To the design office,

We run a teaching workshop that supplies schools and colleges with project robots. We need a small wheeled robot in the form of a powered wheelchair, with seat, backrest and armrests. The user steers it by looking at a laptop screen. It teaches assistive technology and carries a doll of 1 kg, never a person. We expect to sell 30 a year.

The laptop does the eye tracking. It sits on the floor beside the chair and has three free USB type A ports, each good for 5 V and 0.5 A. On its leads the chair must drive at least 1 m either way, at 0.2 to 0.3 m/s, turn on the spot and climb a 1 in 20 ramp. It must run for 1.5 hours on a charge, indoors and dry.

It must stop by itself before an obstacle ahead, warn by sound and short text, and send a call for help over the mobile network. A bystander must be able to stop the drive with one slap from behind, and the call for help must still go out afterwards. Allow 80 N for the slap; it must neither break anything nor topple the chair. Nor may the chair go over backwards when it starts hard.

It has to fit a cupboard bay 450 mm wide, 450 mm deep and 750 mm high, laptop leads aside, and weigh no more than 6 kg. Pupils will pick it up by an armrest.

Pupils should see the working electronics and be able to reach them, but the power supply must be closed off from fingers. Our own machines are plain, so repairs must need only hand tools and parts that any shop can buy.

This is a cheap product and cost matters a great deal. We take it you have the usual small-batch shop, with metal, plastics and woodworking, and outside firms for moulding, casting, cutting, finishing and electronics.

---

**What the chair has to carry and push**

I size for the limits: 6 kg of chair and 1 kg of doll, so 69 N. On a 1 in 20 ramp gravity takes 3.4 N, and I allow 2.1 N for rolling. The other loads are an 80 N slap on the stop and a lift by one armrest, 60 N.

**Turning on the spot**

A steered front axle can't turn on the spot. Two driven wheels with different speeds can, and they need no steering gear. They sit at the rear, 193 mm behind two bought swivel castors. The castors stand 35 mm high, which sets the underside of the floor.

**An open box that holds its own electronics**

A folded metal box would need insulation and threaded inserts under every board. Plywood takes a screw anywhere and can be repaired by hand. The box is 305 mm wide and 254 mm deep, with its seat 353 mm above the ground. Its front is open, 281 by 294 mm, so that everything inside is in view.

Floor, side walls and seat are 12 mm thick because they are joined through their edges. Where a 4 mm dowel enters an edge, it leaves 4 mm of wood on each side; in 6 mm board it would leave 1 mm. The rear wall and backrest take no edge holes and are 6 mm. The rear wall keeps the open box square.

At 30 a year I rout the panels, with countersinks on the routed side, and drill the edges, the blind dowel holes and the seat's post holes in a jig. The dowels locate the panels, so gluing up needs no measuring.

Two pine uprights, 25 by 12 mm, bridge the joint between rear wall and backrest. Cherry posts, 20 mm square, carry the armrests at the front, and the armrests in turn brace the backrest. A 60 N lift in the middle of one armrest gives 60 × 244 / 4 = 3,660 N mm. On its 30 by 10 mm section that is 7.3 MPa, against 16 MPa for even C16 softwood.

**Drive torque and where the motor sits**

The ramp asks for (3.4 + 2.1) / 2 × 0.05 m = 0.14 N m a wheel. A bought 12 V gear motor gives 0.38 N m rated and 1.1 N m peak. At 51 rpm a 100 mm tyre runs at 0.27 m/s. Each wheel carries about 26 N outboard of the gearhead, and the right one up to about 100 N for a moment under the slap, so I specify an output shaft in ball bearings.

Screwed behind a 12 mm wall, the gearhead would leave only 8 mm of its 20 mm shaft outside. Instead it sits in a window in the wall and hangs from a 2 mm steel plate on the outer face. The shaft lies 20 mm below the motor can's axis, which lifts the can 5 mm clear of the floor panel. The plate is laser cut and zinc plated, the same for both sides.

The hub is printed in PETG. A 3 mm cross pin drives it, an M3 screw holds it on, and ribs key the stretched-on tyre.

**Not going over backwards**

I estimate the centre of mass at 48 mm ahead of the axle and 214 mm up. The front lifts at 9.81 × 48 / 214 = 2.2 m/s². The rated push of 15.2 N on about 5.2 kg gives 2.9 m/s², so a hard start can lift it.

Moving the axle back is one answer, but only 14 mm of wall stands behind the motor window. Using all of it would raise the limit to 2.8 m/s², still too little. So each motor plate gets a tail with a nylon roller, 115 mm behind the axle and 10 mm off the ground. At 95 mm, a slap on the stop button's rear edge would tip the chair with 5.5 N m, which is all that the weight of a 4.6 kg chair holds. The rollers touch at a lean of 5.0 degrees, well after the 2.9 degrees of the ramp. They also reach 51 mm further back than the battery lid, so they meet a wall first.

**Power, and a stop that leaves the phone on**

The motor driver, a bought L298N module, drops about 2 V. From an 11.1 V pack the motors would get 9 V and run at about 0.20 m/s, with nothing in hand. A 14.8 V, 2.2 Ah pack feeds a converter set to 14 V and limited to 2 A, which leaves the motors 12 V. Near the end of a charge, at 12 V, the speed falls to about 0.22 m/s.

The modem draws 2 A bursts, four times what a USB port gives, so it has its own 5 V converter. The stop button breaks only the feed to the motors' converter. The drive controller reads the driver's 5 V and drops its command when that falls, so releasing the button starts nothing. Two 10 k resistors hold the driver off while the controller resets.

The supply could sit inside the box, but the pack would then have to come out past the wiring. I put it in a printed case on the back, with a lid held by four screws.

The button stands behind the backrest's upper right corner, 4 mm above its top edge, in a printed box on the upright. Its leads push on with crimped receptacles, which reach 12 mm below the switch's tags. A box 32 mm deep would end 2 mm below the tags, so this one is 52 mm deep. Left open underneath, it would let a finger reach the live tags. A printed cover closes it once the leads are on, with a 5 mm slot for them, and the lower of the box's two screws holds it.

**Boards and leads**

Three bought controllers each take one laptop lead: one for the drive and range sensor, one for the modem, one for the display and two buzzers. The sensor sits on the floor's front edge. The display leans on the left armrest, and the modem is on the right one with its antenna upright. P-clips hold the two laptop leads that leave the box, so a tug doesn't reach their plugs. The upper controller's lead hangs free, so a tug can unplug it and silence the call for help. It needs a P-clip too.

**Assembly and service**

Walls go on the floor, then castors, motors, driver, lower controller and breadboard while the top is open. The seat follows with its posts already on, then rear wall, backrest, uprights and armrests. Wheels, supply case, stop box and upper electronics come last. A wheel comes off with one screw, and a motor with its plate by four more, once its leads are off the driver.

**Check against the brief**

- Size: met. About 400 mm wide over the jumper leads beside the right post, about 390 mm long and 666 mm high over the modem's lead.
- Mass: met on paper. I estimate 4.6 kg; a piece-by-piece sum gives about 5.2 kg. The first chair is to be weighed.
- Doll of 1 kg, turning on the spot: met, though repeated turns one way wind up the laptop leads.
- Speed: met at rated load, 0.27 m/s, about 0.22 m/s on a low pack. On the level a 5 ohm motor draws only about 0.14 A and would reach 0.27 × 11.3 / 9.7 = 0.31 m/s, so the drive controller must cap it.
- Ramp: met, 0.14 N m needed against 0.38 N m.
- Run time: met on paper. 14.8 × 2.2 = 32.6 Wh at 15 W is 2.2 hours against 1.5.
- USB ports: met. Three leads for three ports, and I estimate under 0.2 A on each against 0.5 A.
- Travel: 1.5 m leads should give about 1.2 m either way; to be tested.
- Hard start: the rollers catch it at 5.0 degrees. To go on over them it would have to lift its driven wheels, which then no longer push; to be tested with the doll.
- Slap of 80 N: the chair rocks back onto its rollers, which then stand 145 mm behind the centre of mass. There the weight holds it with about 7.4 N m at 5.2 kg, or 45.1 × 0.145 = 6.5 N m at 4.6 kg. A slap on the middle of the head gives 1.8 N m. One on its rear edge lands 37 mm behind the rollers and gives 80 × 0.037 = 3.0 N m. That covers a steady push, not the swing with which the chair meets the rollers. So not toppling isn't shown: the swing has to be worked out, then tested, as must the printed box.
- Lift by an armrest: the wood is strong enough; the screws in end grain are to be tested.
- Warnings and call for help: provided, to be tested.
- Obstacle stop: provided for what stands on the floor, to be tested; missed for a table edge.
- Call for help after a stop: met by the wiring.
- Electronics in view: met. Within safe reach: missed at the driver's hot heat sink, met for the rest. Supply closed: met, by the case's screwed lid and the stop box's screwed cover.
- Repair with hand tools and shop-bought parts: met for the screws, most bought units and the wood, though glued panels and posts can only be mended in place. Missed for the printed pieces and motor plates, which must come from us as spares, and for the motors, their fuses, the main switch, the fuse holder, the charge socket, the battery's plug and socket, the plug sockets on the modem and its converter, and the spliced resistors and left buzzer, which need a soldering iron. Screwed or crimped connections must replace the soldered ones. Which parts take them, and how they fit into the supply case, on the modem, in the leads and behind the motors, has to be worked out.
- Cost: not costed. Parts and hours have to be priced before release.

Weak spots, of which the first, third and fifth stay open:

- With both motors held just short of tripping their fuses, the driver may lose 5.8 W. That is 25 + 5.8 × 17 = 124 °C at the chip against 130 °C. The heat sink is then too hot to touch, and pupils can reach it, so safe reach is missed here. A mesh guard must keep fingers off. It also holds back air, with only 6 °C in hand, so a taller heat sink must go under it. The sizes of both have to be worked out and the chip has to be measured there.
- Those fuses hold 0.5 A, close to the motors' rated 0.47 A. The ramp takes about half of that.
- The sensor looks forward only, 40 mm above the ground, so it can miss a table edge and sees nothing behind. Two more must look ahead, one at armrest height, about 500 mm up, and one halfway between. If each sees 15 degrees up and down, their views meet (230 / 2) / tan 15° = 430 mm ahead, so the chair must stop no nearer than that; this and the cover above the armrests have to be tested. Where the two are fixed and how their leads run has to be worked out.
- Without encoders the chair may drift off a straight line, and the user steers it back.
- The upper controller's plugs stand about 6 mm outside the wheel and their leads nearly 40 mm, so they can catch a door frame. Angled plugs and a lead clip must bring them inside the wheel; their sizes and places have to be worked out.

The model that follows doesn't yet have the guard with its taller heat sink, the two upper sensors, the upper controller's P-clip, angled plugs and lead clip, or the connections that replace the remaining soldered ones. All of them hold up the chair's release. Will you accept the printed pieces and motor plates as spares that only we supply?

design.py (build123d, millimetres) builds the pieces and their assembly, and ends with product, the parts list, where each made piece names the folder of its shop programs. Its other words: bodies: what moves as one, the first standing still; joins: how the copies of a body hold; joints: a tree, each at 0 in the pose drawn; couples: gears, screws, belts and cables; rolls: how it runs on the floor; cables: drawn only; order: each copy with the way it comes from, and how far; show: about six seconds of the product at work; along: threaded on before the wire is fixed; beside: lies by the product; carries: the load of its use; yearly: how many are made in a year; spec: the ratings, loads, sizes and flows of such a product; drives: what moves each axis; tools: tool points with their payload; unit: two parts of one bought reducer or screw. Part 1 of 3:

FILE: design.py
"""2: a plywood model of a gaze-steered wheelchair. x across, y to the rear from the box's front, z up."""

import math

from build123d import *


# Box
WIDTH, DEPTH, PLY, THIN_PLY = 305, 254, 12, 6
CLEARANCE, WALL_HEIGHT = 35, 294
DECK = CLEARANCE + PLY
SEAT_UNDER = DECK + WALL_HEIGHT
SEAT_TOP = SEAT_UNDER + PLY
SIDE = WIDTH / 2
WALL_X = SIDE - PLY / 2
BACK_Y = DEPTH + THIN_PLY
WALL_SCREW_Y = (50, 105, 160)
REAR_SCREW_Z = (110, 210, 310)
REAR_SCREW_X = (-75, 0, 75)
LEAD_HOLE, BATTERY_HOLE = 8, (0, 186)

# Holes for screws in wood
CLEAR_3, SINK_3, PILOT = 3.2, 6.2, 2
CLEAR_5, SINK_5, PILOT_5 = 5.3, 10.2, 3.5
LONG_PILOT, END_PILOT, SHORT_PILOT, NAIL_PILOT, NAIL_DEPTH = 26, 20, 12, 1, 8

# Dowels locate the panels and clock the posts before the screws go in
DOWEL_D, DOWEL_LENGTH, DOWEL_PLAY, FACE_DEPTH, EDGE_DEPTH = 4, 20, 0.05, 8, 15
WALL_DOWEL_Y, REAR_DOWEL_Z, BACK_DOWEL_X, POST_DOWEL = (75, 135), 260, 105, 5.5

# Backrest, uprights, posts and armrests
BACK_RISE, BACK_CORNER = 305, 10
BACK_TOP = SEAT_TOP + BACK_RISE
NAILS = [(s * (SIDE - inset), BACK_TOP - drop) for s in (-1, 1) for inset, drop in ((14, 15), (21, 18))]
POST, POST_HEIGHT, POST_PILOT, EASE = 20, 143, 40, 1
POST_X, POST_Y = SIDE - POST / 2, POST / 2
ARM_WIDTH, ARM_THICK, ARM_OVERHANG, ARM_FALL, ARM_CORNER = 30, 10, 50, 3, 5
UPRIGHT_X = SIDE - ARM_WIDTH / 2
UPRIGHT_WIDTH, UPRIGHT_THICK, UPRIGHT_FOOT, UPRIGHT_TOP = 25, 12, SEAT_UNDER - 70, BACK_TOP - 4
ARM_RUN = (DEPTH - POST_Y) / math.cos(math.radians(ARM_FALL))
ARM_TOE = math.degrees(math.atan((POST_X - UPRIGHT_X) / ARM_RUN))
ARM_SCREW_Z = SEAT_TOP + POST_HEIGHT + ARM_THICK / 2 - ARM_RUN * math.sin(math.radians(ARM_FALL))
FLOOR_MID, SEAT_MID = CLEARANCE + PLY / 2, SEAT_UNDER + PLY / 2
UPRIGHT_SCREW_Z = (SEAT_MID, ARM_SCREW_Z)

# Drive
TYRE_D, TYRE_WIDTH, TYRE_INSET, TREAD_BLOCKS = 100, 14, 3, 30
AXLE_Y, AXLE_Z = 215, TYRE_D / 2
SHAFT_D, SHAFT_LENGTH, SHAFT_OFFSET = 6, 20, 20
DRIVE_PIN_D, DRIVE_PIN_LENGTH, DRIVE_PIN_Z = 3, 14, 8  # ISO 8752 spring pin, pressed into the shaft
GEARHEAD_D, LOBE_D, GEARHEAD_LENGTH, BUSH_D = 48, 30, 20, 12
CAN_D, CAN_LENGTH, ROTOR_SHAFT_D, TAG_PITCH, TAG_LENGTH = 36, 50, 3.2, 27, 7
FACE_SCREWS = [(18 * math.cos(math.radians(a)), SHAFT_OFFSET + 18 * math.sin(math.radians(a))) for a in (90, 210, 330)]
WINDOW, NOTCH_WIDTH, NOTCH_DEPTH, ROUTER_CORNER = GEARHEAD_D + 2, 36, GEARHEAD_LENGTH + 2, 4
PLATE_THICK, PLATE_WIDTH, PLATE_LOW, PLATE_HIGH, PLATE_CORNER = 2, 70, -15, 56, 5
PLATE_SCREWS = [(s * 28, v) for s in (-1, 1) for v in (FLOOR_MID - AXLE_Z, 49)]
PLATE_HOLE, PLATE_PILOT = 3.4, BUSH_D + 0.3
HUB_D, RIM_D, HUB_WIDTH, HUB_WEB, HUB_PLAY, SPOKES = 50, 45, 16.6, 4, 0.3, 5
BOSS_D, BOSS_LENGTH, RIM_RIBS, RIB_D = 18, 19.5, 24, 1.8  # the ribs key the tyre to the rim
PTC_D, PTC_PITCH, PTC_LEG, PTC_REACH = 7.4, 5.1, 0.5, 9  # a resettable fuse on each motor's upper tag

# Anti-tip rollers on the tails of the motor plates: they meet the ground at a lean of 5 degrees, and a wall before the case does
TIP_Y, TIP_GAP, TIP_D, TIP_WIDTH, TAIL_ROOT, TAIL_END = 330, 10, 20, 7, 30, 7
TIP_Z = TIP_GAP + TIP_D / 2
TIP_SLEEVE_D, TIP_SLEEVE_LENGTH, WASHER = 5, 8, 0.5

# Castors
CASTOR_X, CASTOR_Y, CASTOR_TRAIL, CASTOR_D, CASTOR_WIDTH = 126, 22, 11, 25, 13
CASTOR_PLATE, CASTOR_HOLES, CASTOR_PILOT = (38, 32, 1.2), (30, 24), 9
CASTOR_TURN = {-1: 0, 1: -75}

# Controllers: Arduino Uno R3 outline and holes, headers at 2.54 pitch with 0.64 pins
PCB, PITCH, PIN, CONTACT, HEADER_HEIGHT = 1.6, 2.54, 0.64, 0.6, 8.5
PLUG_LENGTH, CRIMP_DEPTH, STRIP = 14, 7, 2.5
UNO_LENGTH, UNO_WIDTH = 68.6, 53.3
UNO_USB, UNO_JACK, UNO_CHIP, UNO_CAPACITORS, USB_AXIS = (-6.3, 38.1), (-1.8, 7.7), (46, 16.4), [(18, 9), (24.8, 9)], 5.5
UNO_HOLES = [(14, 2.5), (15.2, 50.8), (66, 7.6), (66, 35.6)]
DIGITAL_ROW, POWER_ROW, D0_X, D8_X, VIN_X = 50.8, 2.5, 63.5, 41.6, 45.7
USB_PLUGS = {"B": ((8, 7.3, 9), (11.5, 10.5, 24)), "mini": ((6.8, 3, 6.5), (10, 7, 16)), "A": ((12, 4.5, 12), (15, 8, 20))}  # USB shell, grip
USB_NECK, USB_SLEEVE, SPRING = 3, 9, 0.04
TRAY_THICK, TRAY_HEIGHT = 2.5, 6
TRAY_HOLES = [(20, 20), *[(u, UNO_WIDTH - POST_Y) for u in (56, 40)]]
TRAY_SCREWS = [TRAY_HOLES[:2], TRAY_HOLES[1:]]  # on the floor, clear of the castor's screws, and on the post
LOWER_UNO, UPPER_UNO_Z = (-70, 55), 359

# Driver: the L298N module, 43 square, with its holes at 37 and screw terminals at a pitch of 5
DRIVER_SIZE, DRIVER_AT, DRIVER_HOLES, SPACER = (43, 43), (1, 204), (37, 37), 3
SINK_X, SINK_SIZE, SINK_SCREW_Z, TAB = -11, (16, 23, 25), 19, 1.6
BRIDGE_ROWS = (SINK_X + 9.58, SINK_X + 4.5)  # Multiwatt 15 pin rows
TERMINAL_PITCH, TERMINAL_DEPTH, TERMINAL_HEIGHT, MOUTH, MOUTH_DEPTH, MOUTH_Z = 5, 7.5, 10, 3.4, 5, 3.5
MOTOR_TERMINAL, SUPPLY_TERMINAL, DRIVER_HEADER, DRIVER_CAPACITORS = (5.5, 17.5), (17.5, -7.6), (18, 7.9), [(3.7, -6.5), (10, 7)]
SOCKET_PITCH, XH_SEAT, XH_WIDTH, XH_LENGTH, XH_BODY = 2.5, 2.3, 4.1, 7.5, 5.75  # JST XH

# Battery case on the back of the rear wall, as seen from behind
PACK, PACK_X, PACK_PLAY, PAD_SIZE, PAD, PAD_SQUEEZED = (73, 69, 19), 39, 0.5, 30, 8, 6
CASE_SIZE, CASE_Z, CASE_WALL, CASE_CORNER, RIB_HEIGHT = (180, 100), 150, 2, 5, 19
CASE_DEPTH = CASE_WALL + PACK[2] + PAD_SQUEEZED
CASE_HOLES, CASE_PILOT = (CASE_SIZE[0] - 2 * CASE_CORNER, CASE_SIZE[1] - 2 * CASE_CORNER), 2.4
PACK_Y = (PACK[1] - CASE_SIZE[1]) / 2 + CASE_WALL
PANEL_Z, SWITCH_X, FUSE_X, JACK_X = (CASE_DEPTH + CASE_WALL) / 2, -67, -44, -24
FUSE_HOLE, SWITCH_HOLE, JACK_HOLE = 12.4, (19.4, 13), 8.4  # M12 holder, 19 x 13 rocker, M8 socket
LEAD_NOTCH, MODEM_NOTCH_X, STOP_NOTCH_Y = 5, -9, 24
XT30, XT30_NOSE, XT30_CUP, XT30_PITCH, XT30_AT, CRADLE = (10.2, 5.2, 8), (8.8, 3.8, 5), 11, 5, (30, 36), 14  # XT30 connector
CONVERTERS, CONVERTER_SEAT = {"motor": ((52, 26), (-46, 2)), "modem": ((43, 21), (-46, -29))}, 6  # size, place

# Stop button, 16 mm, behind the backrest's upper right corner
STOP_D, STOP_HEAD_D, STOP_RISE, STOP_TAGS, STOP_PROUD = 16, 28, 18, 30, 4
STOP_REACH, STOP_WIDTH, STOP_HEIGHT, STOP_WALL, STOP_TAIL, STOP_SCREWS = 24, 28, 52, 2.4, 82, (-59, -75)
STOP_CRIMP, STOP_GRIP, STOP_SLOT, STOP_HEAD_HOLE = (4, 5, 18), 6, 5, 7  # receptacle, its grip on a tag; the cover's slot for the leads, its hole round the upper screw's head
STOP_BACK = 5  # the wall under the screws takes a blow on the button across its layers
STOP_NUT_FLATS, STOP_NUT_HEIGHT, STOP_NUT_PLAY, STOP_LEAD_IN = 19, 3, 0.4, 0.6  # panel nut M16 x 1
STOP_Z = BACK_TOP + STOP_PROUD - STOP_RISE

# Sensor, buzzers, display, modem and breadboard
RANGER, RANGER_Z, TRANSDUCER_PITCH, TRANSDUCER_HEIGHT, MESH_D, MESH_SEAT = (45, 20), 40, 26, 12, 12.4, 10.6
RANGER_HEADER = (0, RANGER[1] / 2, -STRIP / 2)
BUZZER_D, BUZZER_HEIGHT, BUZZER_X, BUZZER_LUG, LUG_THICK = 32, 15, 140, 20, 2
DISPLAY, DISPLAY_HOLES, DISPLAY_AT, DISPLAY_YAW, DISPLAY_LEAN = (80, 36), (75, 31), (2, -15), 20, 38
BEZEL, GLASS, ADAPTER_TOP = (71, 24, 7), (64.5, 14.5, 2.5), STRIP + PCB
ADAPTER_HEADER, TRIMMER_AT, ADAPTER_LED = (31, 23, ADAPTER_TOP + STRIP / 2), (19, 28, ADAPTER_TOP), (-7, 30, ADAPTER_TOP)
STAND_X, STAND_WIDTH, STAND_HEIGHT, STAND_FOOT, ADAPTER_RISE = 4, 30, 14, 1.2, 6
MODEM, MODEM_AT, MODEM_SCREWS, MODEM_PILOT = (40, 50), (2, -25), [(-9, -43), (9, -7)], ARM_THICK + 1
ANTENNA_AT, ANTENNA_LENGTH, SMA_THREAD = (13, -44), 102, 6.35  # SMA connector, 1/4-36 UNS
SHIELD_AT, NUT_SEAT, NUT_LENGTH, NUT_THREAD = (-3, -24), 3.5, 8, 5.5
SIM, SIM_AT = (25, 15, 0.8), (-5, -25, -0.8)  # 2FF card
MODEM_HEADER, MODEM_SOCKET = (19.5, -31), (18, -9)
BREADBOARD, BREADBOARD_AT = (82, 54, 9), (34, 299)
NANO_AT, NANO_USB = (7.5 * PITCH, -PITCH / 2), (-23, 0, STRIP + PCB + 2)
NANO_LED, UNO_LED = (-8, -3, STRIP + PCB), (60, 37)
SLEEVE_LENGTH, RED_SLEEVES = 20, [((-108, 10, 271), (1, 0.2, -1)), ((-91, 24, 262), (-0.9, 0, 1))]  # over the splices of the left buzzer's leads

# What holds the leads
THICK_LEAD, THIN_LEAD = 4, 3.5
MODEM_CLIPS, STOP_CLIPS = [(9, 232, 0), (-30, 330, 0), (-98, 612, 0), (-34, 612, 180), (75, 505, 90)], [(112, z, 0) for z in (215, 390, 530)]  # x, z, turn
SEAT_CLIPS, ARM_CLIPS, CLIP_AXIS = [(x, 178) for x in (60, -50)], (180, 55), 3.6
CLAMP_AXIS, CLAMP_SCREW, CLAMP_WIDTH, CLAMP_THICK = 3, 8, 8, 2
FLOOR_CLAMP, WALL_CLAMP = (40, 50), (12, 225)

PORT_X, PORT_Y, PORT_Z, COIL_AT, COIL_R, COIL_STEP = 250, (125, 100, 150), USB_PLUGS["A"][1][1] / 2, (330, 125), 54, 4.5

ON_FACE = (Align.CENTER, Align.CENTER, Align.MIN)
UNDER_FACE = (Align.CENTER, Align.CENTER, Align.MAX)
X, Y, Z = Vector(1, 0, 0), Vector(0, 1, 0), Vector(0, 0, 1)


def facing(point, outward):
    """The place of a screw head or a hole's mouth."""
    return Plane(point, z_dir=outward).location


def frame(origin, x_dir, z_dir):
    return Plane(origin, x_dir=x_dir, z_dir=z_dir).location


def spot(place, x, y, z=0):
    return (place * Pos(x, y, z)).position


def corners(size, centre=(0, 0)):
    return [(centre[0] + i * size[0] / 2, centre[1] + j * size[1] / 2) for i in (-1, 1) for j in (-1, 1)]


def row(ways, pitch=PITCH):
    return [(k - (ways - 1) / 2) * pitch for k in range(ways)]


def arm_place(side):
    return Pos(side * POST_X, POST_Y, SEAT_TOP + POST_HEIGHT) * Rot(X=-ARM_FALL) * Rot(Z=side * ARM_TOE)


def motor_place(side):
    return frame((side * SIDE, AXLE_Y, AXLE_Z), side * Y, side * X)


def wheel_place(side):
    return motor_place(side) * Pos(0, 0, SHAFT_LENGTH + HUB_WEB) * Rot(Y=180)


def plate_place(side):
    """The same plate on both sides, its tail to the rear."""
    return frame((side * (SIDE + PLATE_THICK / 2) - PLATE_THICK / 2, AXLE_Y, AXLE_Z), Y, X)


def tip_place(side):
    """z runs inward from the plate's tail."""
    return facing((side * SIDE, TIP_Y, TIP_Z), -side * X)


def tag_place(side, up):
    """The end of a motor's upper (1) or lower (-1) solder tag; z points inward and x to the front."""
    return frame((side * (SIDE - GEARHEAD_LENGTH - CAN_LENGTH - TAG_LENGTH), AXLE_Y, AXLE_Z + SHAFT_OFFSET + up * TAG_PITCH / 2), -Y, -side * X)


def fuse_place(side):
    return Pos(0, 0, PTC_LEG) * tag_place(side, 1) * Pos(0, 0, -3)


def converter_holes(size, centre=(0, 0)):
    return corners((size[0] - 6, size[1] - 6), centre)[1:3]


def converter_end(size, way):
    """The screw terminal at a converter's inlet (-1) or outlet (1)."""
    return Pos(way * (size[0] - TERMINAL_DEPTH) / 2, 0, PCB) * Rot(Z=way * 90)


def castor_place(side):
    return Pos(side * CASTOR_X, CASTOR_Y, CLEARANCE)


def fork_place(side):
    return castor_place(side) * Rot(Z=CASTOR_TURN[side])


def roller_place(side):
    return fork_place(side) * Pos(CASTOR_TRAIL, 0, CASTOR_D / 2 - CLEARANCE) * Rot(X=90)


SIDES = (-1, 1)
TRAYS = [Pos(*LOWER_UNO, DECK) * Rot(Z=180), frame((SIDE, UNO_WIDTH, UPPER_UNO_Z), Z, X)]
UNOS = [tray * Pos(0, 0, TRAY_HEIGHT) for tray in TRAYS]
UNO_TOPS = [uno * Pos(0, 0, PCB) for uno in UNOS]
DRIVER = Pos(*DRIVER_AT, DECK + SPACER)
DRIVER_TOP = DRIVER * Pos(0, 0, PCB)
MOTOR_TERMINALS = [DRIVER_TOP * Rot(Z=turn) * Pos(s * MOTOR_TERMINAL[0], -MOTOR_TERMINAL[1]) for s, turn in ((1, 0), (-1, 180))]
DRIVER_INLET = DRIVER_TOP * Pos(*SUPPLY_TERMINAL) * Rot(Z=90)
CASE = frame((0, BACK_Y, CASE_Z), -X, Y)
LID = CASE * Pos(0, 0, CASE_DEPTH + CASE_WALL) * Rot(X=180)
BATTERY = CASE * Pos(PACK_X, PACK_Y, CASE_WALL + PAD_SQUEEZED)  # the pad holds it lightly against the lid; with that off, it lies loose
PANEL = [frame((x, CASE_SIZE[1] / 2, PANEL_Z), X, Y) for x in (FUSE_X, SWITCH_X, JACK_X)]
FUSE, SWITCH, JACK = (CASE * place for place in PANEL)
PACK_PLUG = CASE * frame((*XT30_AT, CRADLE + XT30[1] / 2), Y, X)
CONVERTER = {name: CASE * Pos(*at, CONVERTER_SEAT) for name, (size, at) in CONVERTERS.items()}
STOP = Pos(UPRIGHT_X, BACK_Y + UPRIGHT_THICK + STOP_REACH, STOP_Z)
STOP_CRIMPS = [STOP * Pos(x, 0, STOP_GRIP - STOP_TAGS) * Rot(X=180) for x in (-3, 3)]
SENSOR = frame((0, 0, RANGER_Z), X, -Y)
BUZZERS = [frame((s * BUZZER_X, 0, SEAT_MID), -s * X, -Y) for s in SIDES]
STAND = arm_place(-1) * Pos(STAND_X, 0, ARM_THICK)
ON_STAND = Pos(*DISPLAY_AT, STAND_FOOT) * Rot(Z=-DISPLAY_YAW) * Rot(X=90 + DISPLAY_LEAN)
SCREEN = STAND * ON_STAND
MODEM_UNDER = arm_place(1) * Pos(0, 0, ARM_THICK + SPACER)
MODEM_TOP = MODEM_UNDER * Pos(0, 0, PCB)
PROTO = frame((PLY - SIDE, *BREADBOARD_AT), Z, X)
PROTO_TOP = PROTO * Pos(0, 0, BREADBOARD[2])
CLAMPS = [Pos(*FLOOR_CLAMP, DECK) * Rot(Z=90), frame((PLY - SIDE, *WALL_CLAMP), Y, X)]
REAR_CLIPS = [frame((x, BACK_Y, z), -X, Y) * Rot(Z=turn) for x, z, turn in MODEM_CLIPS + STOP_CLIPS]
ARMREST_CLIPS = [arm_place(1) * Pos(0, y, ARM_THICK) * Rot(Z=180) for y in ARM_CLIPS]
SLEEVES = [facing(*place) for place in RED_SLEEVES]
RESISTOR = facing((-25, 112, 70), (1, 1.2, 0))  # in the lead that tells the drive controller of a stop
PULL_DOWNS = frame((50, 149, 91), (4, -1, 0), (1, 4, 0.7))  # on the two enable leads

# Holes of the wooden pieces, each in its own coordinates. Edge holes: (mouth, outward, depth).
WALL_SCREWS = [(s * WALL_X, y) for s in SIDES for y in WALL_SCREW_Y]
POST_SCREWS = [(s * POST_X, POST_Y) for s in SIDES]
CASTOR_SCREWS = [p for s in SIDES for p in corners(CASTOR_HOLES, (s * CASTOR_X, CASTOR_Y))]
DECK_PILOTS = corners(DRIVER_HOLES, DRIVER_AT) + [(LOWER_UNO[0] - u, LOWER_UNO[1] - v) for u, v in TRAY_SCREWS[0]]
DECK_PILOTS += [(FLOOR_CLAMP[0], FLOOR_CLAMP[1] + CLAMP_SCREW)]
REAR_EDGE_HOLES = [((x, DEPTH, PLY / 2), Y, SHORT_PILOT) for x in REAR_SCREW_X]
FLOOR_EDGE_HOLES = REAR_EDGE_HOLES + [((s * SIDE, AXLE_Y + u, PLY / 2), s * X, 9) for s in SIDES for u, v in PLATE_SCREWS if v < 0]
SEAT_EDGE_HOLES = REAR_EDGE_HOLES + [((s * (BUZZER_X - BUZZER_LUG), 0, PLY / 2), -Y, 9) for s in SIDES]
SEAT_EDGE_HOLES += [((s * UPRIGHT_X, DEPTH, PLY / 2), Y, END_PILOT) for s in SIDES]
WALL_EDGE_HOLES = [((y, v, PLY / 2), way, LONG_PILOT) for y in WALL_SCREW_Y for v, way in ((0, -Y), (WALL_HEIGHT, Y))]
WALL_EDGE_HOLES += [((DEPTH, z - DECK, PLY / 2), X, SHORT_PILOT) for z in REAR_SCREW_Z]
WALL_PILOTS = [(AXLE_Y + u, AXLE_Z + v - DECK) for u, v in PLATE_SCREWS if v > 0]
WALL_PILOTS += [(WALL_CLAMP[0] + CLAMP_SCREW, WALL_CLAMP[1] - DECK)]  # used in the left wall only
WINDOW_AT = (AXLE_Y, AXLE_Z + SHAFT_OFFSET - DECK)
REAR_WALL_SCREWS = [(s * WALL_X, z) for s in SIDES for z in REAR_SCREW_Z] + [(x, FLOOR_MID) for x in REAR_SCREW_X]
REAR_WALL_HOLES = corners(CASE_HOLES, (0, CASE_Z))
BACKREST_SCREWS = [(x, SEAT_MID) for x in REAR_SCREW_X]
BACKREST_HOLES = [(s * UPRIGHT_X, z) for s in SIDES for z in UPRIGHT_SCREW_Z]
POST_TOP_WAY = Vector(0, math.sin(math.radians(ARM_FALL)), math.cos(math.radians(ARM_FALL)))
POST_TRAY_HOLES = [((POST / 2, 0, UPPER_UNO_Z - SEAT_TOP + u), X, SHORT_PILOT) for u, v in TRAY_SCREWS[1]]
STOP_PILOTS = [((0, UPRIGHT_THICK, STOP_Z + z), Y, UPRIGHT_THICK + 1) for z in STOP_SCREWS]
WALL_DOWELS = [(s * WALL_X, y) for s in SIDES for y in WALL_DOWEL_Y]
POST_DOWELS = [(s * (POST_X - POST_DOWEL), POST_Y + POST_DOWEL) for s in SIDES]
REAR_DOWELS, BACK_DOWELS = [(s * WALL_X, REAR_DOWEL_Z) for s in SIDES], [(s * BACK_DOWEL_X, SEAT_MID) for s in SIDES]
FLOOR_DOWEL_HOLES = [((x, y, PLY), Z, FACE_DEPTH) for x, y in WALL_DOWELS]
SEAT_DOWEL_HOLES = [((x, y, 0), -Z, FACE_DEPTH) for x, y in WALL_DOWELS] + [((x, y, PLY), Z, FACE_DEPTH) for x, y in POST_DOWELS]
SEAT_DOWEL_HOLES += [((x, DEPTH, PLY / 2), Y, EDGE_DEPTH) for x, z in BACK_DOWELS]
WALL_DOWEL_HOLES = [((y, v, PLY / 2), way, EDGE_DEPTH) for y in WALL_DOWEL_Y for v, way in ((0, -Y), (WALL_HEIGHT, Y))]
WALL_DOWEL_HOLES += [((DEPTH, REAR_DOWEL_Z - DECK, PLY / 2), X, EDGE_DEPTH)]


def arm_end(side):
    """The plane of the backrest at an armrest's screw, in the armrest's coordinates."""
    return Plane(arm_place(side).inverse() * facing((side * UPRIGHT_X, DEPTH, ARM_SCREW_Z), Y))


def post_dowel_hole(side):
    return (-side * POST_DOWEL, POST_DOWEL, 0), -Z, EDGE_DEPTH


def upright_nails(side):
    return [(x - side * UPRIGHT_X, z) for x, z in NAILS if x * side > 0]


def pilots(holes, d=PILOT):
    """Drills of the given depths, to be taken from a piece."""
    return [Solid.make_cylinder(d / 2, depth + 1, Plane(Vector(mouth) + way, z_dir=-way)) for mouth, way, depth in holes]


# Wood

def make_floor():
    with BuildPart() as floor:
        with BuildSketch() as outline:
            Rectangle(WIDTH, DEPTH, align=(Align.CENTER, Align.MIN))
            with Locations([(s * SIDE, AXLE_Y) for s in SIDES]):
                RectangleRounded(2 * NOTCH_DEPTH, NOTCH_WIDTH, ROUTER_CORNER, mode=Mode.SUBTRACT)
            with Locations(DECK_PILOTS):
                Circle(PILOT / 2, mode=Mode.SUBTRACT)
        extrude(outline.sketch, PLY)
        with Locations([facing((x, y, 0), -Z) for x, y in WALL_SCREWS]):
            CounterSinkHole(CLEAR_3 / 2, SINK_3 / 2, PLY, 90)
        add(pilots(FLOOR_EDGE_HOLES + [((x, y, 0), -Z, CASTOR_PILOT) for x, y in CASTOR_SCREWS]), mode=Mode.SUBTRACT)
        add(pilots(FLOOR_DOWEL_HOLES, DOWEL_D), mode=Mode.SUBTRACT)
    return floor.part


def make_seat():
    with BuildPart() as seat:
        Box(WIDTH, DEPTH, PLY, align=(Align.CENTER, Align.MIN, Align.MIN))
        with Locations([(x, y, PLY) for x, y in WALL_SCREWS]):
            CounterSinkHole(CLEAR_3 / 2, SINK_3 / 2, PLY, 90)
        with Locations([facing((x, y, 0), -Z) for x, y in POST_SCREWS]):
            CounterSinkHole(CLEAR_5 / 2, SINK_5 / 2, PLY, 90)
        add(pilots(SEAT_EDGE_HOLES), mode=Mode.SUBTRACT)
        add(pilots(SEAT_DOWEL_HOLES, DOWEL_D), mode=Mode.SUBTRACT)
    return seat.part


def make_side_wall():
    with BuildPart() as wall:
        with BuildSketch():
            Rectangle(DEPTH, WALL_HEIGHT, align=Align.MIN)
            with Locations((WINDOW_AT[0], 0)):
                SlotCenterToCenter(2 * WINDOW_AT[1], WINDOW, rotation=90, mode=Mode.SUBTRACT)
            with Locations(WALL_PILOTS):
                Circle(PILOT / 2, mode=Mode.SUBTRACT)
        extrude(amount=PLY)
        add(pilots(WALL_EDGE_HOLES), mode=Mode.SUBTRACT)
        add(pilots(WALL_DOWEL_HOLES, DOWEL_D), mode=Mode.SUBTRACT)
    return wall.part


def make_rear_wall():
    with BuildPart() as wall:
        with BuildSketch():
            with Locations((0, CLEARANCE)):
                Rectangle(WIDTH, SEAT_UNDER - CLEARANCE, align=(Align.CENTER, Align.MIN))
            with Locations(REAR_WALL_HOLES):
                Circle(CLEAR_3 / 2, mode=Mode.SUBTRACT)
            with Locations(REAR_DOWELS):
                Circle(DOWEL_D / 2, mode=Mode.SUBTRACT)
            with Locations(BATTERY_HOLE):
                Circle(LEAD_HOLE / 2, mode=Mode.SUBTRACT)
        extrude(amount=-THIN_PLY)
        with Locations([facing((x, z, -THIN_PLY), -Z) for x, z in REAR_WALL_SCREWS]):
            CounterSinkHole(CLEAR_3 / 2, SINK_3 / 2, THIN_PLY, 90)
    return wall.part


def make_backrest():
    with BuildPart() as back:
        with BuildSketch() as outline:
            with Locations((0, SEAT_UNDER)):
                Rectangle(WIDTH, BACK_TOP - SEAT_UNDER, align=(Align.CENTER, Align.MIN))
            fillet(outline.vertices().group_by(Axis.Y)[-1], BACK_CORNER)
            with Locations(BACKREST_HOLES):
                Circle(CLEAR_3 / 2, mode=Mode.SUBTRACT)
            with Locations(BACK_DOWELS):
                Circle(DOWEL_D / 2, mode=Mode.SUBTRACT)
            with Locations(NAILS):
                Circle(NAIL_PILOT / 2, mode=Mode.SUBTRACT)
        extrude(amount=-THIN_PLY)
        with Locations([facing((x, z, -THIN_PLY), -Z) for x, z in BACKREST_SCREWS]):
            CounterSinkHole(CLEAR_3 / 2, SINK_3 / 2, THIN_PLY, 90)
    return back.part


def make_upright(side):
    with BuildPart() as upright:
        with BuildSketch(Plane.XY.offset(UPRIGHT_FOOT)):
            RectangleRounded(UPRIGHT_WIDTH, UPRIGHT_THICK, EASE, align=(Align.CENTER, Align.MIN))
        extrude(amount=UPRIGHT_TOP - UPRIGHT_FOOT)
        with Locations([facing((0, UPRIGHT_THICK, z), Y) for z in UPRIGHT_SCREW_Z]):
            CounterSinkHole(CLEAR_3 / 2, SINK_3 / 2, UPRIGHT_THICK, 90)
        add(pilots([((x, 0, z), -Y, NAIL_DEPTH) for x, z in upright_nails(side)], NAIL_PILOT), mode=Mode.SUBTRACT)
        if side > 0:
            add(pilots(STOP_PILOTS), mode=Mode.SUBTRACT)
    return upright.part


def make_post(side):
    with BuildPart() as post:
        with BuildSketch():
            RectangleRounded(POST, POST, EASE)
        extrude(amount=POST_HEIGHT + POST)
        split(bisect_by=Plane((0, 0, POST_HEIGHT), z_dir=POST_TOP_WAY), keep=Keep.BOTTOM)
        add(pilots([((0, 0, 0), -Z, POST_PILOT)], PILOT_5), mode=Mode.SUBTRACT)
        add(pilots([((0, 0, POST_HEIGHT), POST_TOP_WAY, LONG_PILOT)] + POST_TRAY_HOLES * (side > 0)), mode=Mode.SUBTRACT)
        add(pilots([post_dowel_hole(side)], DOWEL_D), mode=Mode.SUBTRACT)
    return post.part


def make_armrest(side):
    end = arm_end(side)
    with BuildPart() as arm:
        with BuildSketch(Plane.XZ.offset(ARM_OVERHANG)):
            RectangleRounded(ARM_WIDTH, ARM_THICK, EASE, align=(Align.CENTER, Align.MIN))
        extrude(amount=-(ARM_OVERHANG + DEPTH))
        split(bisect_by=end, keep=Keep.BOTTOM)
        with BuildSketch():  # the two front corners
            with Locations((0, -ARM_OVERHANG)):
                Rectangle(ARM_WIDTH + 2, 2 * ARM_CORNER)
                RectangleRounded(ARM_WIDTH, ARM_OVERHANG, ARM_CORNER, align=(Align.CENTER, Align.MIN), mode=Mode.SUBTRACT)
        extrude(amount=ARM_THICK, mode=Mode.SUBTRACT)
        with Locations((0, 0, ARM_THICK)):
            CounterSinkHole(CLEAR_3 / 2, SINK_3 / 2, ARM_THICK, 90)
        modem = [((x, y, ARM_THICK), Z, MODEM_PILOT) for x, y in MODEM_SCREWS]
        add(pilots([(end.origin, end.z_dir, END_PILOT)] + modem * (side > 0)), mode=Mode.SUBTRACT)
    return arm.part


# Drive: z runs outward along the axle from the gearhead's face; on hub and tyre, inward from the hub's outer face

def make_motor_plate():
    half, (u, v) = PLATE_WIDTH / 2, (TIP_Y - AXLE_Y, TIP_Z - AXLE_Z)
    with BuildPart() as plate:
        with BuildSketch() as outline:
            Polygon((-half, PLATE_LOW), (half, PLATE_LOW), (u - 4, v - TAIL_END), (u + TAIL_END, v - TAIL_END), (u + TAIL_END, v + TAIL_END),
                    (half, PLATE_LOW + TAIL_ROOT), (half, PLATE_HIGH), (-half, PLATE_HIGH), align=None)
            fillet(outline.vertices(), PLATE_CORNER)
            Circle(PLATE_PILOT / 2, mode=Mode.SUBTRACT)
            with Locations(PLATE_SCREWS + FACE_SCREWS + [(u, v)]):
                Circle(PLATE_HOLE / 2, mode=Mode.SUBTRACT)
        extrude(amount=PLATE_THICK)
    return plate.part


def make_tip_roller():
    with BuildPart() as roller:
        Cylinder(TIP_D / 2, TIP_WIDTH)
        fillet(roller.edges().filter_by(GeomType.CIRCLE), 1.5)
        Hole(TIP_SLEEVE_D / 2 + 0.15)
    return roller.part


def make_motor_fuse():
    """z = 0 is the tips of its legs; the leg at x = 0 lies on the motor's tag."""
    with BuildPart() as fuse:
        with Locations((0, 0), (PTC_PITCH, 0)):
            Box(PTC_LEG, PTC_LEG, PTC_REACH, align=ON_FACE)
        with Locations(facing((PTC_PITCH / 2, 0, PTC_REACH), Y)):
            Cylinder(PTC_D / 2, 3)
    return fuse.part


def gearhead_outline(wall=0):
    big, small = GEARHEAD_D / 2 - wall, LOBE_D / 2 - wall
    lean = math.asin((big - small) / SHAFT_OFFSET)
    c, s = math.cos(lean), math.sin(lean)
    with BuildSketch(mode=Mode.PRIVATE) as outline:
        Circle(small)
        with Locations((0, SHAFT_OFFSET)):
            Circle(big)
        Polygon((small * c, -small * s), (big * c, SHAFT_OFFSET - big * s), (-big * c, SHAFT_OFFSET - big * s), (-small * c, -small * s), align=None)
    return outline.sketch


def make_gearhead():
    shell, room = gearhead_outline(), gearhead_outline(1.5)
    with BuildPart() as case:
        extrude(shell, GEARHEAD_LENGTH, dir=-Z)
        chamfer(case.edges().group_by(Axis.Z)[0], 1)
        extrude(Pos(0, 0, -8) * room, 8, dir=-Z, mode=Mode.SUBTRACT)
        Cylinder(BUSH_D / 2, 3, align=ON_FACE)
        chamfer(case.edges().group_by(Axis.Z)[-1], 0.5)
        with Locations((0, 0, 3)):
            Hole(SHAFT_D / 2 + 0.02, 21.5)
        with Locations((0, SHAFT_OFFSET, -GEARHEAD_LENGTH)):
            Hole(ROTOR_SHAFT_D / 2 + 0.4, 5)
        with Locations(FACE_SCREWS):
            Hole(1.5, 7.5)
    return case.part


def make_output_shaft():
    with BuildPart() as shaft:
        with Locations((0, 0, -18.3)):
            Cylinder(SHAFT_D / 2, SHAFT_LENGTH + 18.3, align=ON_FACE)
        chamfer(shaft.edges().group_by(Axis.Z)[-1], 0.4)
        with Locations((0, 0, -8.2)):
            Cylinder(13.2, 4, align=UNDER_FACE)  # last gear
        with Locations(facing((0, 0, DRIVE_PIN_Z), Y)):
            Hole(DRIVE_PIN_D / 2)
        with Locations((0, 0, SHAFT_LENGTH)):
            Hole(1.5, 8)
    return shaft.part


def make_motor_can():
    """z = 0 is the face on the gearhead."""
    with BuildPart() as can:
        Cylinder(CAN_D / 2, CAN_LENGTH, align=UNDER_FACE)
        fillet(can.edges().group_by(Axis.Z)[0], 1.5)
        with Locations((0, 0, -CAN_LENGTH)):
            Cylinder(6.5, 4.5, align=UNDER_FACE)
            with GridLocations(1, TAG_PITCH, 1, 2):
                Box(3.8, 0.5, TAG_LENGTH, align=UNDER_FACE)  # solder tags
        with Locations((0, 0, -3)):
            Cylinder(12, 30, align=UNDER_FACE, mode=Mode.SUBTRACT)  # bore of the magnets
        with Locations((0, 0, -33)):
            Cylinder(CAN_D / 2 - 1, 14, align=UNDER_FACE, mode=Mode.SUBTRACT)
        Hole(ROTOR_SHAFT_D / 2 + 0.02)
        with Locations((0, 0, -35.5)):
            with PolarLocations(CAN_D / 2, 4, start_angle=45):
                Box(8, 9, 3, mode=Mode.SUBTRACT)  # vents
        with Locations((0, 0, -CAN_LENGTH + 4)):
            Torus(CAN_D / 2, 0.4, mode=Mode.SUBTRACT)  # seam of the end cap
    return can.part


def make_armature():
    """Pinion, shaft, wound stack and commutator"""
    r = ROTOR_SHAFT_D / 2
    with BuildPart() as rotor:
        with BuildSketch(Plane.XZ):
            Polygon((0, 11.5), (6.5, 11.5), (6.5, 7.5), (r, 7.5), (r, -3.2), (8, -3.2), (11.5, -8), (11.5, -29), (8, -34), (4, -34), (4, -46.8),
                    (r, -46.8), (r, -CAN_LENGTH - 9), (0, -CAN_LENGTH - 9), align=None)
        revolve(axis=Axis.Z)
    return rotor.part


def rim_line(size=1):
    """The tyre's seat between the two flanges, from the outer face inward."""
    flange, bed = size * HUB_D / 2, size * RIM_D / 2
    return [(flange, TYRE_INSET), (flange, TYRE_INSET + 1.6), (bed, TYRE_INSET + 1.6), (bed, HUB_WIDTH - 4), (flange, HUB_WIDTH - 1.5), (flange, HUB_WIDTH)]


def make_wheel_hub():
    inner = RIM_D / 2 - 2.5
    with BuildPart() as hub:
        with BuildSketch(Plane.XZ):
            Polygon((0, 0), (HUB_D / 2 - 2, 0), (HUB_D / 2, 2), *rim_line(), (inner, HUB_WIDTH), (inner, HUB_WEB),
                    (BOSS_D / 2, HUB_WEB), (BOSS_D / 2, BOSS_LENGTH), (0, BOSS_LENGTH), align=None)
        revolve(axis=Axis.Z)
        with Locations((0, 0, HUB_WEB)):
            with PolarLocations(RIM_D / 2, RIM_RIBS):
                Cylinder(RIB_D / 2, HUB_WIDTH - HUB_WEB - 2, align=ON_FACE)
        with PolarLocations(14.5, SPOKES, start_angle=90):
            Box(13, 2, HUB_WIDTH - 3, align=ON_FACE)
        with PolarLocations(14.5, SPOKES, start_angle=-90):
            Hole(4.5, HUB_WEB)
        with Locations((0, 0, BOSS_LENGTH)):
            CounterSinkHole((SHAFT_D + HUB_PLAY) / 2, SHAFT_D / 2 + 0.7, BOSS_LENGTH - HUB_WEB, 90)
        with Locations((0, 0, HUB_WEB + SHAFT_LENGTH - DRIVE_PIN_Z - DRIVE_PIN_D / 2 - 0.5)):
            Box(DRIVE_PIN_D + HUB_PLAY, DRIVE_PIN_LENGTH + 2 * HUB_PLAY, BOSS_LENGTH, align=ON_FACE, mode=Mode.SUBTRACT)
        with BuildSketch(Plane.XY.offset(BOSS_LENGTH)):  # lead-in for the pin
            Rectangle(DRIVE_PIN_D + HUB_PLAY + 1.2, DRIVE_PIN_LENGTH + 2 * HUB_PLAY + 1.2)
        extrude(amount=-1, taper=45, mode=Mode.SUBTRACT)
        with Locations(facing((0, 0, 0), -Z)):
            CounterSinkHole(PLATE_HOLE / 2, 3.4, HUB_WEB, 90)
    return hub.part


def make_tyre():
    """Its bore is 3% under the rim, on which it is stretched."""
    r, outer, inner = TYRE_D / 2, TYRE_INSET, TYRE_INSET + TYRE_WIDTH
    with BuildPart() as tyre:
        with BuildSketch(Plane.XZ) as section:
            Polygon(*rim_line(0.97)[::-1], (r, outer), (r, inner), (HUB_D / 2 + 4, inner), align=None)
            fillet(section.vertices().group_by(Axis.X)[-1], 3)
        revolve(axis=Axis.Z)
        for k, z in enumerate((outer + 2, inner - 2)):
            with Locations((0, 0, z)):
                with PolarLocations(r, TREAD_BLOCKS, start_angle=k * 180 / TREAD_BLOCKS):
                    Box(3, 2.5, 8, mode=Mode.SUBTRACT)
    return tyre.part


# Castor: z = 0 is the underside of the floor, and the wheel trails along +x

def make_castor_plate():
    length, width, sheet = CASTOR_PLATE
    with BuildPart() as plate:
        with BuildSketch():
            RectangleRounded(length, width, 3)
            with Locations(corners(CASTOR_HOLES)):
                Circle(1.8, mode=Mode.SUBTRACT)
        extrude(amount=-sheet)
        with BuildSketch(Plane.XZ):  # ball race and riveted kingpin
            Polygon((0, -sheet), (0, -8), (6, -8), (6, -6.6), (2.5, -6.6), (2.5, -4), (11, -4), (12.5, -sheet), align=None)
        revolve(axis=Axis.Z)
    return plate.part


def make_castor_fork():
    axle, half, sheet = CASTOR_D / 2 - CLEARANCE, CASTOR_WIDTH / 2 + 0.3, 1.2
    with BuildPart() as fork:
        with BuildSketch(Plane.XZ):
            Polygon((-11, -5), (-11, -7), (-5, -11), (CASTOR_TRAIL - 3.8, axle - 2.4), (CASTOR_TRAIL + 4.5, axle), (10, -5), align=None)
            with Locations((CASTOR_TRAIL, axle)):
                Circle(4.5)
        extrude(amount=half + sheet, both=True)
        Box(60, 2 * half, 60, mode=Mode.SUBTRACT)
        with Locations((0, 0, -4.05)):
            Cylinder(13, 2.5, align=UNDER_FACE)
        Hole(2.55, 7)
        with Locations((CASTOR_TRAIL, 0, axle)):
            Cylinder(2, 2 * half, rotation=(90, 0, 0))
            with GridLocations(1, 2 * (half + sheet) + 0.8, 1, 2):
                Cylinder(2.8, 0.8, rotation=(90, 0, 0))
    return fork.part


def make_castor_wheel():
    with BuildPart() as wheel:
        Cylinder(CASTOR_D / 2, CASTOR_WIDTH)
        fillet(wheel.edges().filter_by(GeomType.CIRCLE), 2.5)
        with Locations([(0, 0, s * CASTOR_WIDTH / 2) for s in SIDES]):
            Cylinder(8.5, 2, mode=Mode.SUBTRACT)
        Cylinder(4.5, CASTOR_WIDTH)
        Hole(2.1)
    return wheel.part


# Controllers

def make_controller_tray():
    with BuildPart() as tray:
        with BuildSketch():
            with Locations((UNO_LENGTH / 2, UNO_WIDTH / 2)):
                RectangleRounded(UNO_LENGTH + 1, UNO_WIDTH + 1, 3)
        extrude(amount=TRAY_THICK)
        with Locations(UNO_HOLES):
            Cylinder(2.8, TRAY_HEIGHT, align=ON_FACE)
            Hole(0.9)
        with Locations([(u, v, TRAY_THICK) for u, v in TRAY_HOLES]):
            CounterSinkHole(PLATE_HOLE / 2, SINK_3 / 2, TRAY_THICK, 90)
    return tray.part


def make_uno_board():
    with BuildPart() as board:
        with BuildSketch():
            Polygon((0, 0), (66, 0), (66, 2.5), (UNO_LENGTH, 5), (UNO_LENGTH, 38), (66, 40.5), (66, 51.8), (64.5, UNO_WIDTH), (0, UNO_WIDTH), align=None)
            with Locations(UNO_HOLES):
                Circle(1.6, mode=Mode.SUBTRACT)
        extrude(amount=PCB)
        for x, y, *size in ((20, 35, 5, 5, 1), (8, 18, 7, 6.5, 1.8), (6, 49.5, 6, 6, 3.5), (64.9, 28, 5, 7.6, 2.5), (18.5, 26, 11, 4.5, 3.5)):
            with Locations((x, y, PCB)):  # USB bridge, regulator, reset key, programming header, crystal
                Box(*size, align=ON_FACE)
    return board.part


def make_header(ways):
    with BuildPart() as header:
        Box(ways * PITCH, 2.5, HEADER_HEIGHT, align=ON_FACE)
        with Locations([(x, 0, HEADER_HEIGHT) for x in row(ways)]):
            Box(CONTACT, CONTACT, 7, align=UNDER_FACE, mode=Mode.SUBTRACT)
    return header.part


def make_microcontroller():
    with BuildPart() as chip:
        Box(35.5, 10, 3.5, align=ON_FACE)
        Box(34.5, 6.6, 7.5, align=ON_FACE)
        with GridLocations(PITCH, 1, 14, 1):
            Box(1.2, 8, 6, align=ON_FACE)
    return chip.part


def make_usb_socket():
    """USB type B receptacle; its mouth is at x = 0."""
    with BuildPart() as socket:
        Box(16, 12, 11, align=(Align.MIN, Align.CENTER, Align.MIN))
        with Locations((0, 0, USB_AXIS)):
            Box(18, USB_PLUGS["B"][0][0], USB_PLUGS["B"][0][1] - SPRING, mode=Mode.SUBTRACT)
        with Locations([facing((x, s * 6, z), Y) for x, z in corners((4, 4), (12, USB_AXIS)) for s in SIDES]):
            Cylinder(0.7, 0.6, mode=Mode.SUBTRACT)  # dimples that hold the shell's back
    return socket.part


def make_power_jack():
    with BuildPart() as jack:
        Box(3.5, 9, 11, align=(Align.MIN, Align.CENTER, Align.MIN))
        Box(13.2, 9, 6.5, align=(Align.MIN, Align.CENTER, Align.MIN))
        with Locations(facing((0, 0, 6.5), X)):
            Cylinder(4, 13.2, align=ON_FACE)
            Hole(3.1, 10)
    return jack.part


def make_capacitor(d, height):
    with BuildPart() as capacitor:
        Cylinder(d / 2, height, align=ON_FACE)
        fillet(capacitor.edges().sort_by(Axis.Z)[-1], 0.5)
    return capacitor.part


def make_led():
    with BuildPart() as led:
        Box(3.2, 1.6, 1.1, align=ON_FACE)
        chamfer(led.edges().group_by(Axis.Z)[-1], 0.3)
    return led.part


def make_breadboard():
    with BuildPart() as board:
        Box(*BREADBOARD, align=ON_FACE)
        with Locations((0, 0, BREADBOARD[2])):
            Box(BREADBOARD[0], 2.5, 2, align=UNDER_FACE, mode=Mode.SUBTRACT)
        with Locations([(x, s * (y + 3.5 * PITCH), BREADBOARD[2]) for x in row(30) for y in row(5) for s in SIDES]):
            Box(CONTACT, CONTACT, 7, align=UNDER_FACE, mode=Mode.SUBTRACT)
    return board.part


def make_alarm_controller():
    """Arduino Nano; z = 0 is the underside of its pin strips."""
    with BuildPart() as nano:
        with GridLocations(1, 6 * PITCH, 1, 2):
            Box(15 * PITCH, 2.5, 2.5, align=ON_FACE)
        with GridLocations(PITCH, 6 * PITCH, 15, 2):
            Box(PIN, PIN, 6, align=UNDER_FACE)
        with Locations((0, 0, 2.5)):
            Box(43, 18, PCB, align=ON_FACE)
        with Locations((0, 0, 2.5 + PCB)):
            Box(7, 7, 1.2, rotation=(0, 0, 45), align=ON_FACE)
            with Locations((-18.5, 0)):
                Box(9, 7.7, 4, align=ON_FACE)
        with Locations(NANO_USB):
            Box(13, USB_PLUGS["mini"][0][0], USB_PLUGS["mini"][0][1] - SPRING, mode=Mode.SUBTRACT)  # USB mini-B receptacle
    return nano.part


# Driver

def make_driver_board():
    with BuildPart() as board:
        with BuildSketch():
            Rectangle(*DRIVER_SIZE)
            with Locations(corners(DRIVER_HOLES)):
                Circle(1.6, mode=Mode.SUBTRACT)
        extrude(amount=PCB)
        with Locations((-7.7, 0, PCB)):
            with GridLocations(3.5, 33, 4, 2):
                Box(2.6, 4.3, 2.2, align=ON_FACE)  # freewheel diodes
        with Locations((2.4, 6, PCB)):
            Box(5.5, 6.5, 2.3, align=ON_FACE)  # 5 V regulator
        with Locations((*DRIVER_HEADER, PCB)):
            Box(STRIP, 6 * PITCH, STRIP, align=ON_FACE)
            with GridLocations(1, PITCH, 1, 6):
                Box(PIN, PIN, HEADER_HEIGHT, align=ON_FACE)  # ENA, IN1 to IN4, ENB
    return board.part


def make_terminal(ways):
    """Screw terminal; its mouths face -y."""
    with BuildPart() as block:
        Box(ways * TERMINAL_PITCH, TERMINAL_DEPTH, TERMINAL_HEIGHT, align=ON_FACE)
        chamfer(block.edges().group_by(Axis.Z)[-1].filter_by(Axis.X), 1.2)
        with Locations([(x, -TERMINAL_DEPTH / 2, MOUTH_Z) for x in row(ways, TERMINAL_PITCH)]):
            Box(MOUTH, 2 * MOUTH_DEPTH, MOUTH, mode=Mode.SUBTRACT)
        with Locations([(x, 0, TERMINAL_HEIGHT) for x in row(ways, TERMINAL_PITCH)]):
            Hole(1.9, 1)
            Box(0.7, 3.2, 1.8, align=UNDER_FACE, mode=Mode.SUBTRACT)  # the screws' slots
    return block.part


def make_bridge():
    """Multiwatt 15 package; the back of its tab is at x = 0."""
    with BuildPart() as bridge:
        with Locations((0, 0, 4.5)):
            Box(TAB, 20, 17.5, align=(Align.MIN, Align.CENTER, Align.MIN))
            Box(5, 20, 10.7, align=(Align.MIN, Align.CENTER, Align.MIN))
        for k, y in enumerate(row(15, PITCH / 2)):
            x = BRIDGE_ROWS[k % 2] - SINK_X
            with Locations((x, y, 0)):
                Box(0.5, 0.7, 5.2, align=ON_FACE)
            with Locations((x, y, 4.7)):
                Box(x - 4, 0.7, 0.5, align=(Align.MAX, Align.CENTER, Align.MIN))
        with Locations(facing((TAB, 0, SINK_SCREW_Z), X)):
            Cylinder(2.8, 2, align=ON_FACE)  # head of the screw into the heat sink
    return bridge.part


def make_heat_sink():
    depth, width, height = SINK_SIZE
    with BuildPart() as sink:
        Box(depth, width, height, align=(Align.MAX, Align.CENTER, Align.MIN))
        with Locations([(-4, y, 0) for y in row(5, 4.4)]):
            Box(depth, 3.4, height, align=(Align.MAX, Align.CENTER, Align.MIN), mode=Mode.SUBTRACT)
    return sink.part

# Battery case: z runs rearward from the rear wall; on the lid, forward from its outer face

def make_battery_case():
    width, height = CASE_SIZE
    with BuildPart() as case:
        with BuildSketch():
            RectangleRounded(width, height, CASE_CORNER)
        extrude(amount=CASE_DEPTH)
        with BuildSketch(Plane.XY.offset(CASE_WALL)):
            RectangleRounded(width - 2 * CASE_WALL, height - 2 * CASE_WALL, CASE_CORNER - CASE_WALL)
            with Locations(corners(CASE_HOLES)):
                Circle(CASE_CORNER - 1, mode=Mode.SUBTRACT)
        extrude(amount=CASE_DEPTH, mode=Mode.SUBTRACT)
        with BuildSketch():  # ribs round the pack, with room for fingers between them
            with Locations(corners((PACK[0] + 2 * PACK_PLAY + CASE_WALL, 44), (PACK_X, PACK_Y))):
                Rectangle(CASE_WALL, 10)
            with Locations((PACK_X, PACK_Y + PACK[1] / 2 + PACK_PLAY + CASE_WALL / 2)):
                Rectangle(20, CASE_WALL)
        extrude(amount=RIB_HEIGHT)
        with Locations((XT30_AT[0] - XT30[2] / 2, XT30_AT[1])):  # cradle for the battery socket
            Box(XT30[2] - 1, XT30[0] + 0.2 + 2 * CASE_WALL, CRADLE + XT30[1], align=ON_FACE)
            with Locations((0, 0, CRADLE)):
                Box(XT30[2], XT30[0] + 0.2, RIB_HEIGHT, align=ON_FACE, mode=Mode.SUBTRACT)
        with Locations([point for size, at in CONVERTERS.values() for point in converter_holes(size, at)]):
            Cylinder(2.8, CONVERTER_SEAT, align=ON_FACE)
            Hole(0.9)
        with Locations(corners(CASE_HOLES)):
            Hole(CASE_PILOT / 2)
        with Locations((-BATTERY_HOLE[0], BATTERY_HOLE[1] - CASE_Z)):
            Hole(LEAD_HOLE / 2 + 2)
        with Locations((MODEM_NOTCH_X, height / 2, CASE_DEPTH), (-width / 2, STOP_NOTCH_Y, CASE_DEPTH)):
            Box(LEAD_NOTCH, LEAD_NOTCH, LEAD_NOTCH, align=UNDER_FACE, mode=Mode.SUBTRACT)
        for place, d in ((PANEL[0], FUSE_HOLE), (PANEL[2], JACK_HOLE)):
            with BuildSketch(Plane(place)):  # the flank that is printed last rises at 45 degrees to a short bridge
                Circle(d / 2)
                Polygon((-0.35 * d, -0.35 * d), (-0.2 * d, -d / 2 - 0.1), (0.2 * d, -d / 2 - 0.1), (0.35 * d, -0.35 * d), align=None)
            extrude(amount=-CASE_WALL, mode=Mode.SUBTRACT)
        with Locations((SWITCH_X, height / 2, PANEL_Z - SWITCH_HOLE[1] / 2)):  # the switch's cut-out, which a tongue of the lid closes
            Box(SWITCH_HOLE[0], 3 * CASE_WALL, CASE_DEPTH, align=ON_FACE, mode=Mode.SUBTRACT)
    return case.part


def make_battery_lid():
    width, height = CASE_SIZE
    lip_x, lip_y = (size / 2 - 1.5 * CASE_WALL - 0.3 for size in CASE_SIZE)
    with BuildPart() as lid:
        with BuildSketch():
            RectangleRounded(width, height, CASE_CORNER)
            with Locations(corners(CASE_HOLES)):
                Circle(PLATE_HOLE / 2, mode=Mode.SUBTRACT)
            with Locations((CONVERTERS["motor"][1][0], -PACK_Y)):
                with GridLocations(7, 1, 7, 1):
                    SlotOverall(50, 2, rotation=90, mode=Mode.SUBTRACT)  # vents over the converters
        extrude(amount=CASE_WALL)
        with BuildSketch():  # lips that locate it in the case
            with GridLocations(2 * lip_x, 1, 2, 1):
                Rectangle(CASE_WALL, 30)
            with Locations([(JACK_X - 8, s * lip_y) for s in SIDES]):
                Rectangle(30, CASE_WALL)
        extrude(amount=2 * CASE_WALL)
        with Locations((SWITCH_X, -height / 2 + 0.3)):  # tongue beside the switch
            Box(SWITCH_HOLE[0] - 0.6, CASE_WALL, CASE_WALL + CASE_DEPTH - PANEL_Z - SWITCH_HOLE[1] / 2 - 0.2, align=(Align.CENTER, Align.MIN, Align.MIN))
    return lid.part


def make_converter(name):
    """Step-down module, its inlet at -x. The modem's has a socket in place of the second terminal."""
    size, at = CONVERTERS[name]
    terminal = make_terminal(2)
    with BuildPart() as module:
        Box(*size, PCB, align=ON_FACE)
        with Locations(converter_holes(size)):
            Hole(1.2)
        with Locations([converter_end(size, way) for way in (SIDES if name == "motor" else SIDES[:1])]):
            add(terminal)
        with Locations((0, 3, PCB)):
            Box(12, 12, 7, align=ON_FACE)  # choke
        with Locations((0, -7, PCB)):
            Box(10, 5, 4.4, align=ON_FACE)  # switching regulator
        with Locations([(s * 10, 3, PCB) for s in SIDES]):
            Cylinder(3.15, 8, align=ON_FACE)
    return module.part


def make_battery():
    with BuildPart() as pack:
        Box(*PACK, align=ON_FACE)
        fillet(pack.edges().filter_by(Axis.Y), 8)
        fillet(pack.faces().filter_by(Axis.Y).edges(), 3)
    return pack.part


def make_battery_pad():
    with BuildPart() as pad:
        Box(PAD_SIZE, PAD_SIZE, PAD, align=ON_FACE)
    return pad.part


def make_battery_plug(on_pack):
    """XT30 pair: the half on the pack's leads has the nose with the shrouded contacts."""
    with BuildPart() as plug:
        Box(*XT30, align=ON_FACE)
        with GridLocations(XT30_PITCH, 1, 2, 1):
            Cylinder(1.3, XT30_CUP, align=ON_FACE)
        if on_pack:
            Box(*XT30_NOSE, align=UNDER_FACE)
        else:
            Box(XT30_NOSE[0], XT30_NOSE[1] - SPRING, XT30_NOSE[2], align=ON_FACE, mode=Mode.SUBTRACT)
    return plug.part


def make_fuse_holder():
    """For a 5 x 20 fuse; the cap unscrews from outside."""
    with BuildPart() as holder:
        with BuildSketch(Plane.XZ):
            Polygon((0, 11), (0, -18), (4.5, -18), (4.5, -9), (6, -9), (6, 0), (7.5, 0), (7.5, 3), (5.5, 3), (5.5, 10.5), (5, 11), align=None)
        revolve(axis=Axis.Z)
        with Locations((0, 0, -16), (-4.2, 0, -15)):
            Box(0.5, 3, 7, align=UNDER_FACE)  # solder tags
    return holder.part


def make_switch():
    with BuildPart() as switch:
        Box(19, 12.7, 11, align=UNDER_FACE)
        with GridLocations(7, 1, 2, 1):
            Box(0.8, 4.8, 17, align=UNDER_FACE)
        Box(21, 15, 2, align=ON_FACE)
        with BuildSketch(Plane.XZ):
            Polygon((-8, 2), (8, 2), (8, 5), (-8, 3), align=None)
        extrude(amount=5, both=True)
    return switch.part


def make_charge_socket():
    with BuildPart() as jack:
        Cylinder(5, 2, align=ON_FACE)
        Cylinder(4, 8, align=UNDER_FACE)
        Cylinder(3.25, 13, align=UNDER_FACE)
        Hole(2.8, 7)
    return jack.part


# Stop button: z = 0 is the top of its box, on the button's axis

def make_stop_box():
    """A cover closes it underneath; its tail is screwed to the right upright."""
    rear, room, ceiling = STOP_WIDTH / 2, STOP_WIDTH - 2 * STOP_WALL, -STOP_WALL - STOP_NUT_HEIGHT
    with BuildPart() as box:
        with BuildSketch(Plane.YZ):
            Polygon((-STOP_REACH, 0), (-STOP_REACH, -STOP_TAIL), (STOP_BACK - STOP_REACH + 2, -STOP_TAIL), (0, -STOP_HEIGHT), (rear, -STOP_HEIGHT), (rear, 0), align=None)
        extrude(amount=STOP_WIDTH / 2, both=True)
        fillet(box.edges().filter_by(Axis.Z).group_by(Axis.Y)[-1], 3)
        with Locations((0, STOP_BACK - STOP_REACH, ceiling)):
            Box(room, rear + STOP_REACH - STOP_BACK - STOP_WALL, STOP_TAIL, align=(Align.CENTER, Align.MIN, Align.MAX), mode=Mode.SUBTRACT)
        with Locations((0, 0, ceiling)):  # a groove holds the nut by its flats, and the switch is screwed into it
            Box(room, STOP_NUT_FLATS + STOP_NUT_PLAY, STOP_NUT_HEIGHT, align=ON_FACE, mode=Mode.SUBTRACT)
        chamfer(box.edges().filter_by(Axis.X).sort_by_distance((0, 0, ceiling))[:2], STOP_LEAD_IN)
        Hole(STOP_D / 2 + 0.2, STOP_WALL)
        with Locations([facing((0, -STOP_REACH, z), -Y) for z in STOP_SCREWS]):
            Hole(PLATE_HOLE / 2, STOP_BACK)
    return box.part


def make_stop_cover():
    """Its foot goes round the head of the box's upper screw and is held by the lower one."""
    half, foot, under = STOP_WIDTH / 2 - STOP_WALL - 0.3, STOP_BACK - STOP_REACH, -STOP_HEIGHT - STOP_WALL
    with BuildPart() as cover:
        with BuildSketch(Plane.YZ):
            Polygon((foot, -STOP_HEIGHT), (foot, -STOP_TAIL), (foot + STOP_WALL, -STOP_TAIL), (foot + STOP_WALL, under),
                    (STOP_WIDTH / 2, under), (STOP_WIDTH / 2, -STOP_HEIGHT), align=None)
        extrude(amount=half, both=True)
        for z, d in zip(STOP_SCREWS, (STOP_HEAD_HOLE, PLATE_HOLE)):
            with Locations(facing((0, foot + STOP_WALL, z), Y)):
                Hole(d / 2, STOP_WALL)
        with Locations((-half, 0, -STOP_HEIGHT)):  # slot for the leads, open at the side
            Box(2 * (half + 5), STOP_SLOT, 3 * STOP_WALL, mode=Mode.SUBTRACT)
    return cover.part


def make_stop_crimp():
    """Insulated receptacle: z = 0 is the end that goes on the tag, and the lead leaves along +z."""
    with BuildPart() as crimp:
        Box(*STOP_CRIMP, align=ON_FACE)
        Box(0.5 - SPRING, 2.8, STOP_GRIP + 1, align=ON_FACE, mode=Mode.SUBTRACT)
        with Locations((0, 0, STOP_CRIMP[2])):
            Box(1.9, 1.9, CRIMP_DEPTH, align=UNDER_FACE, mode=Mode.SUBTRACT)
    return crimp.part
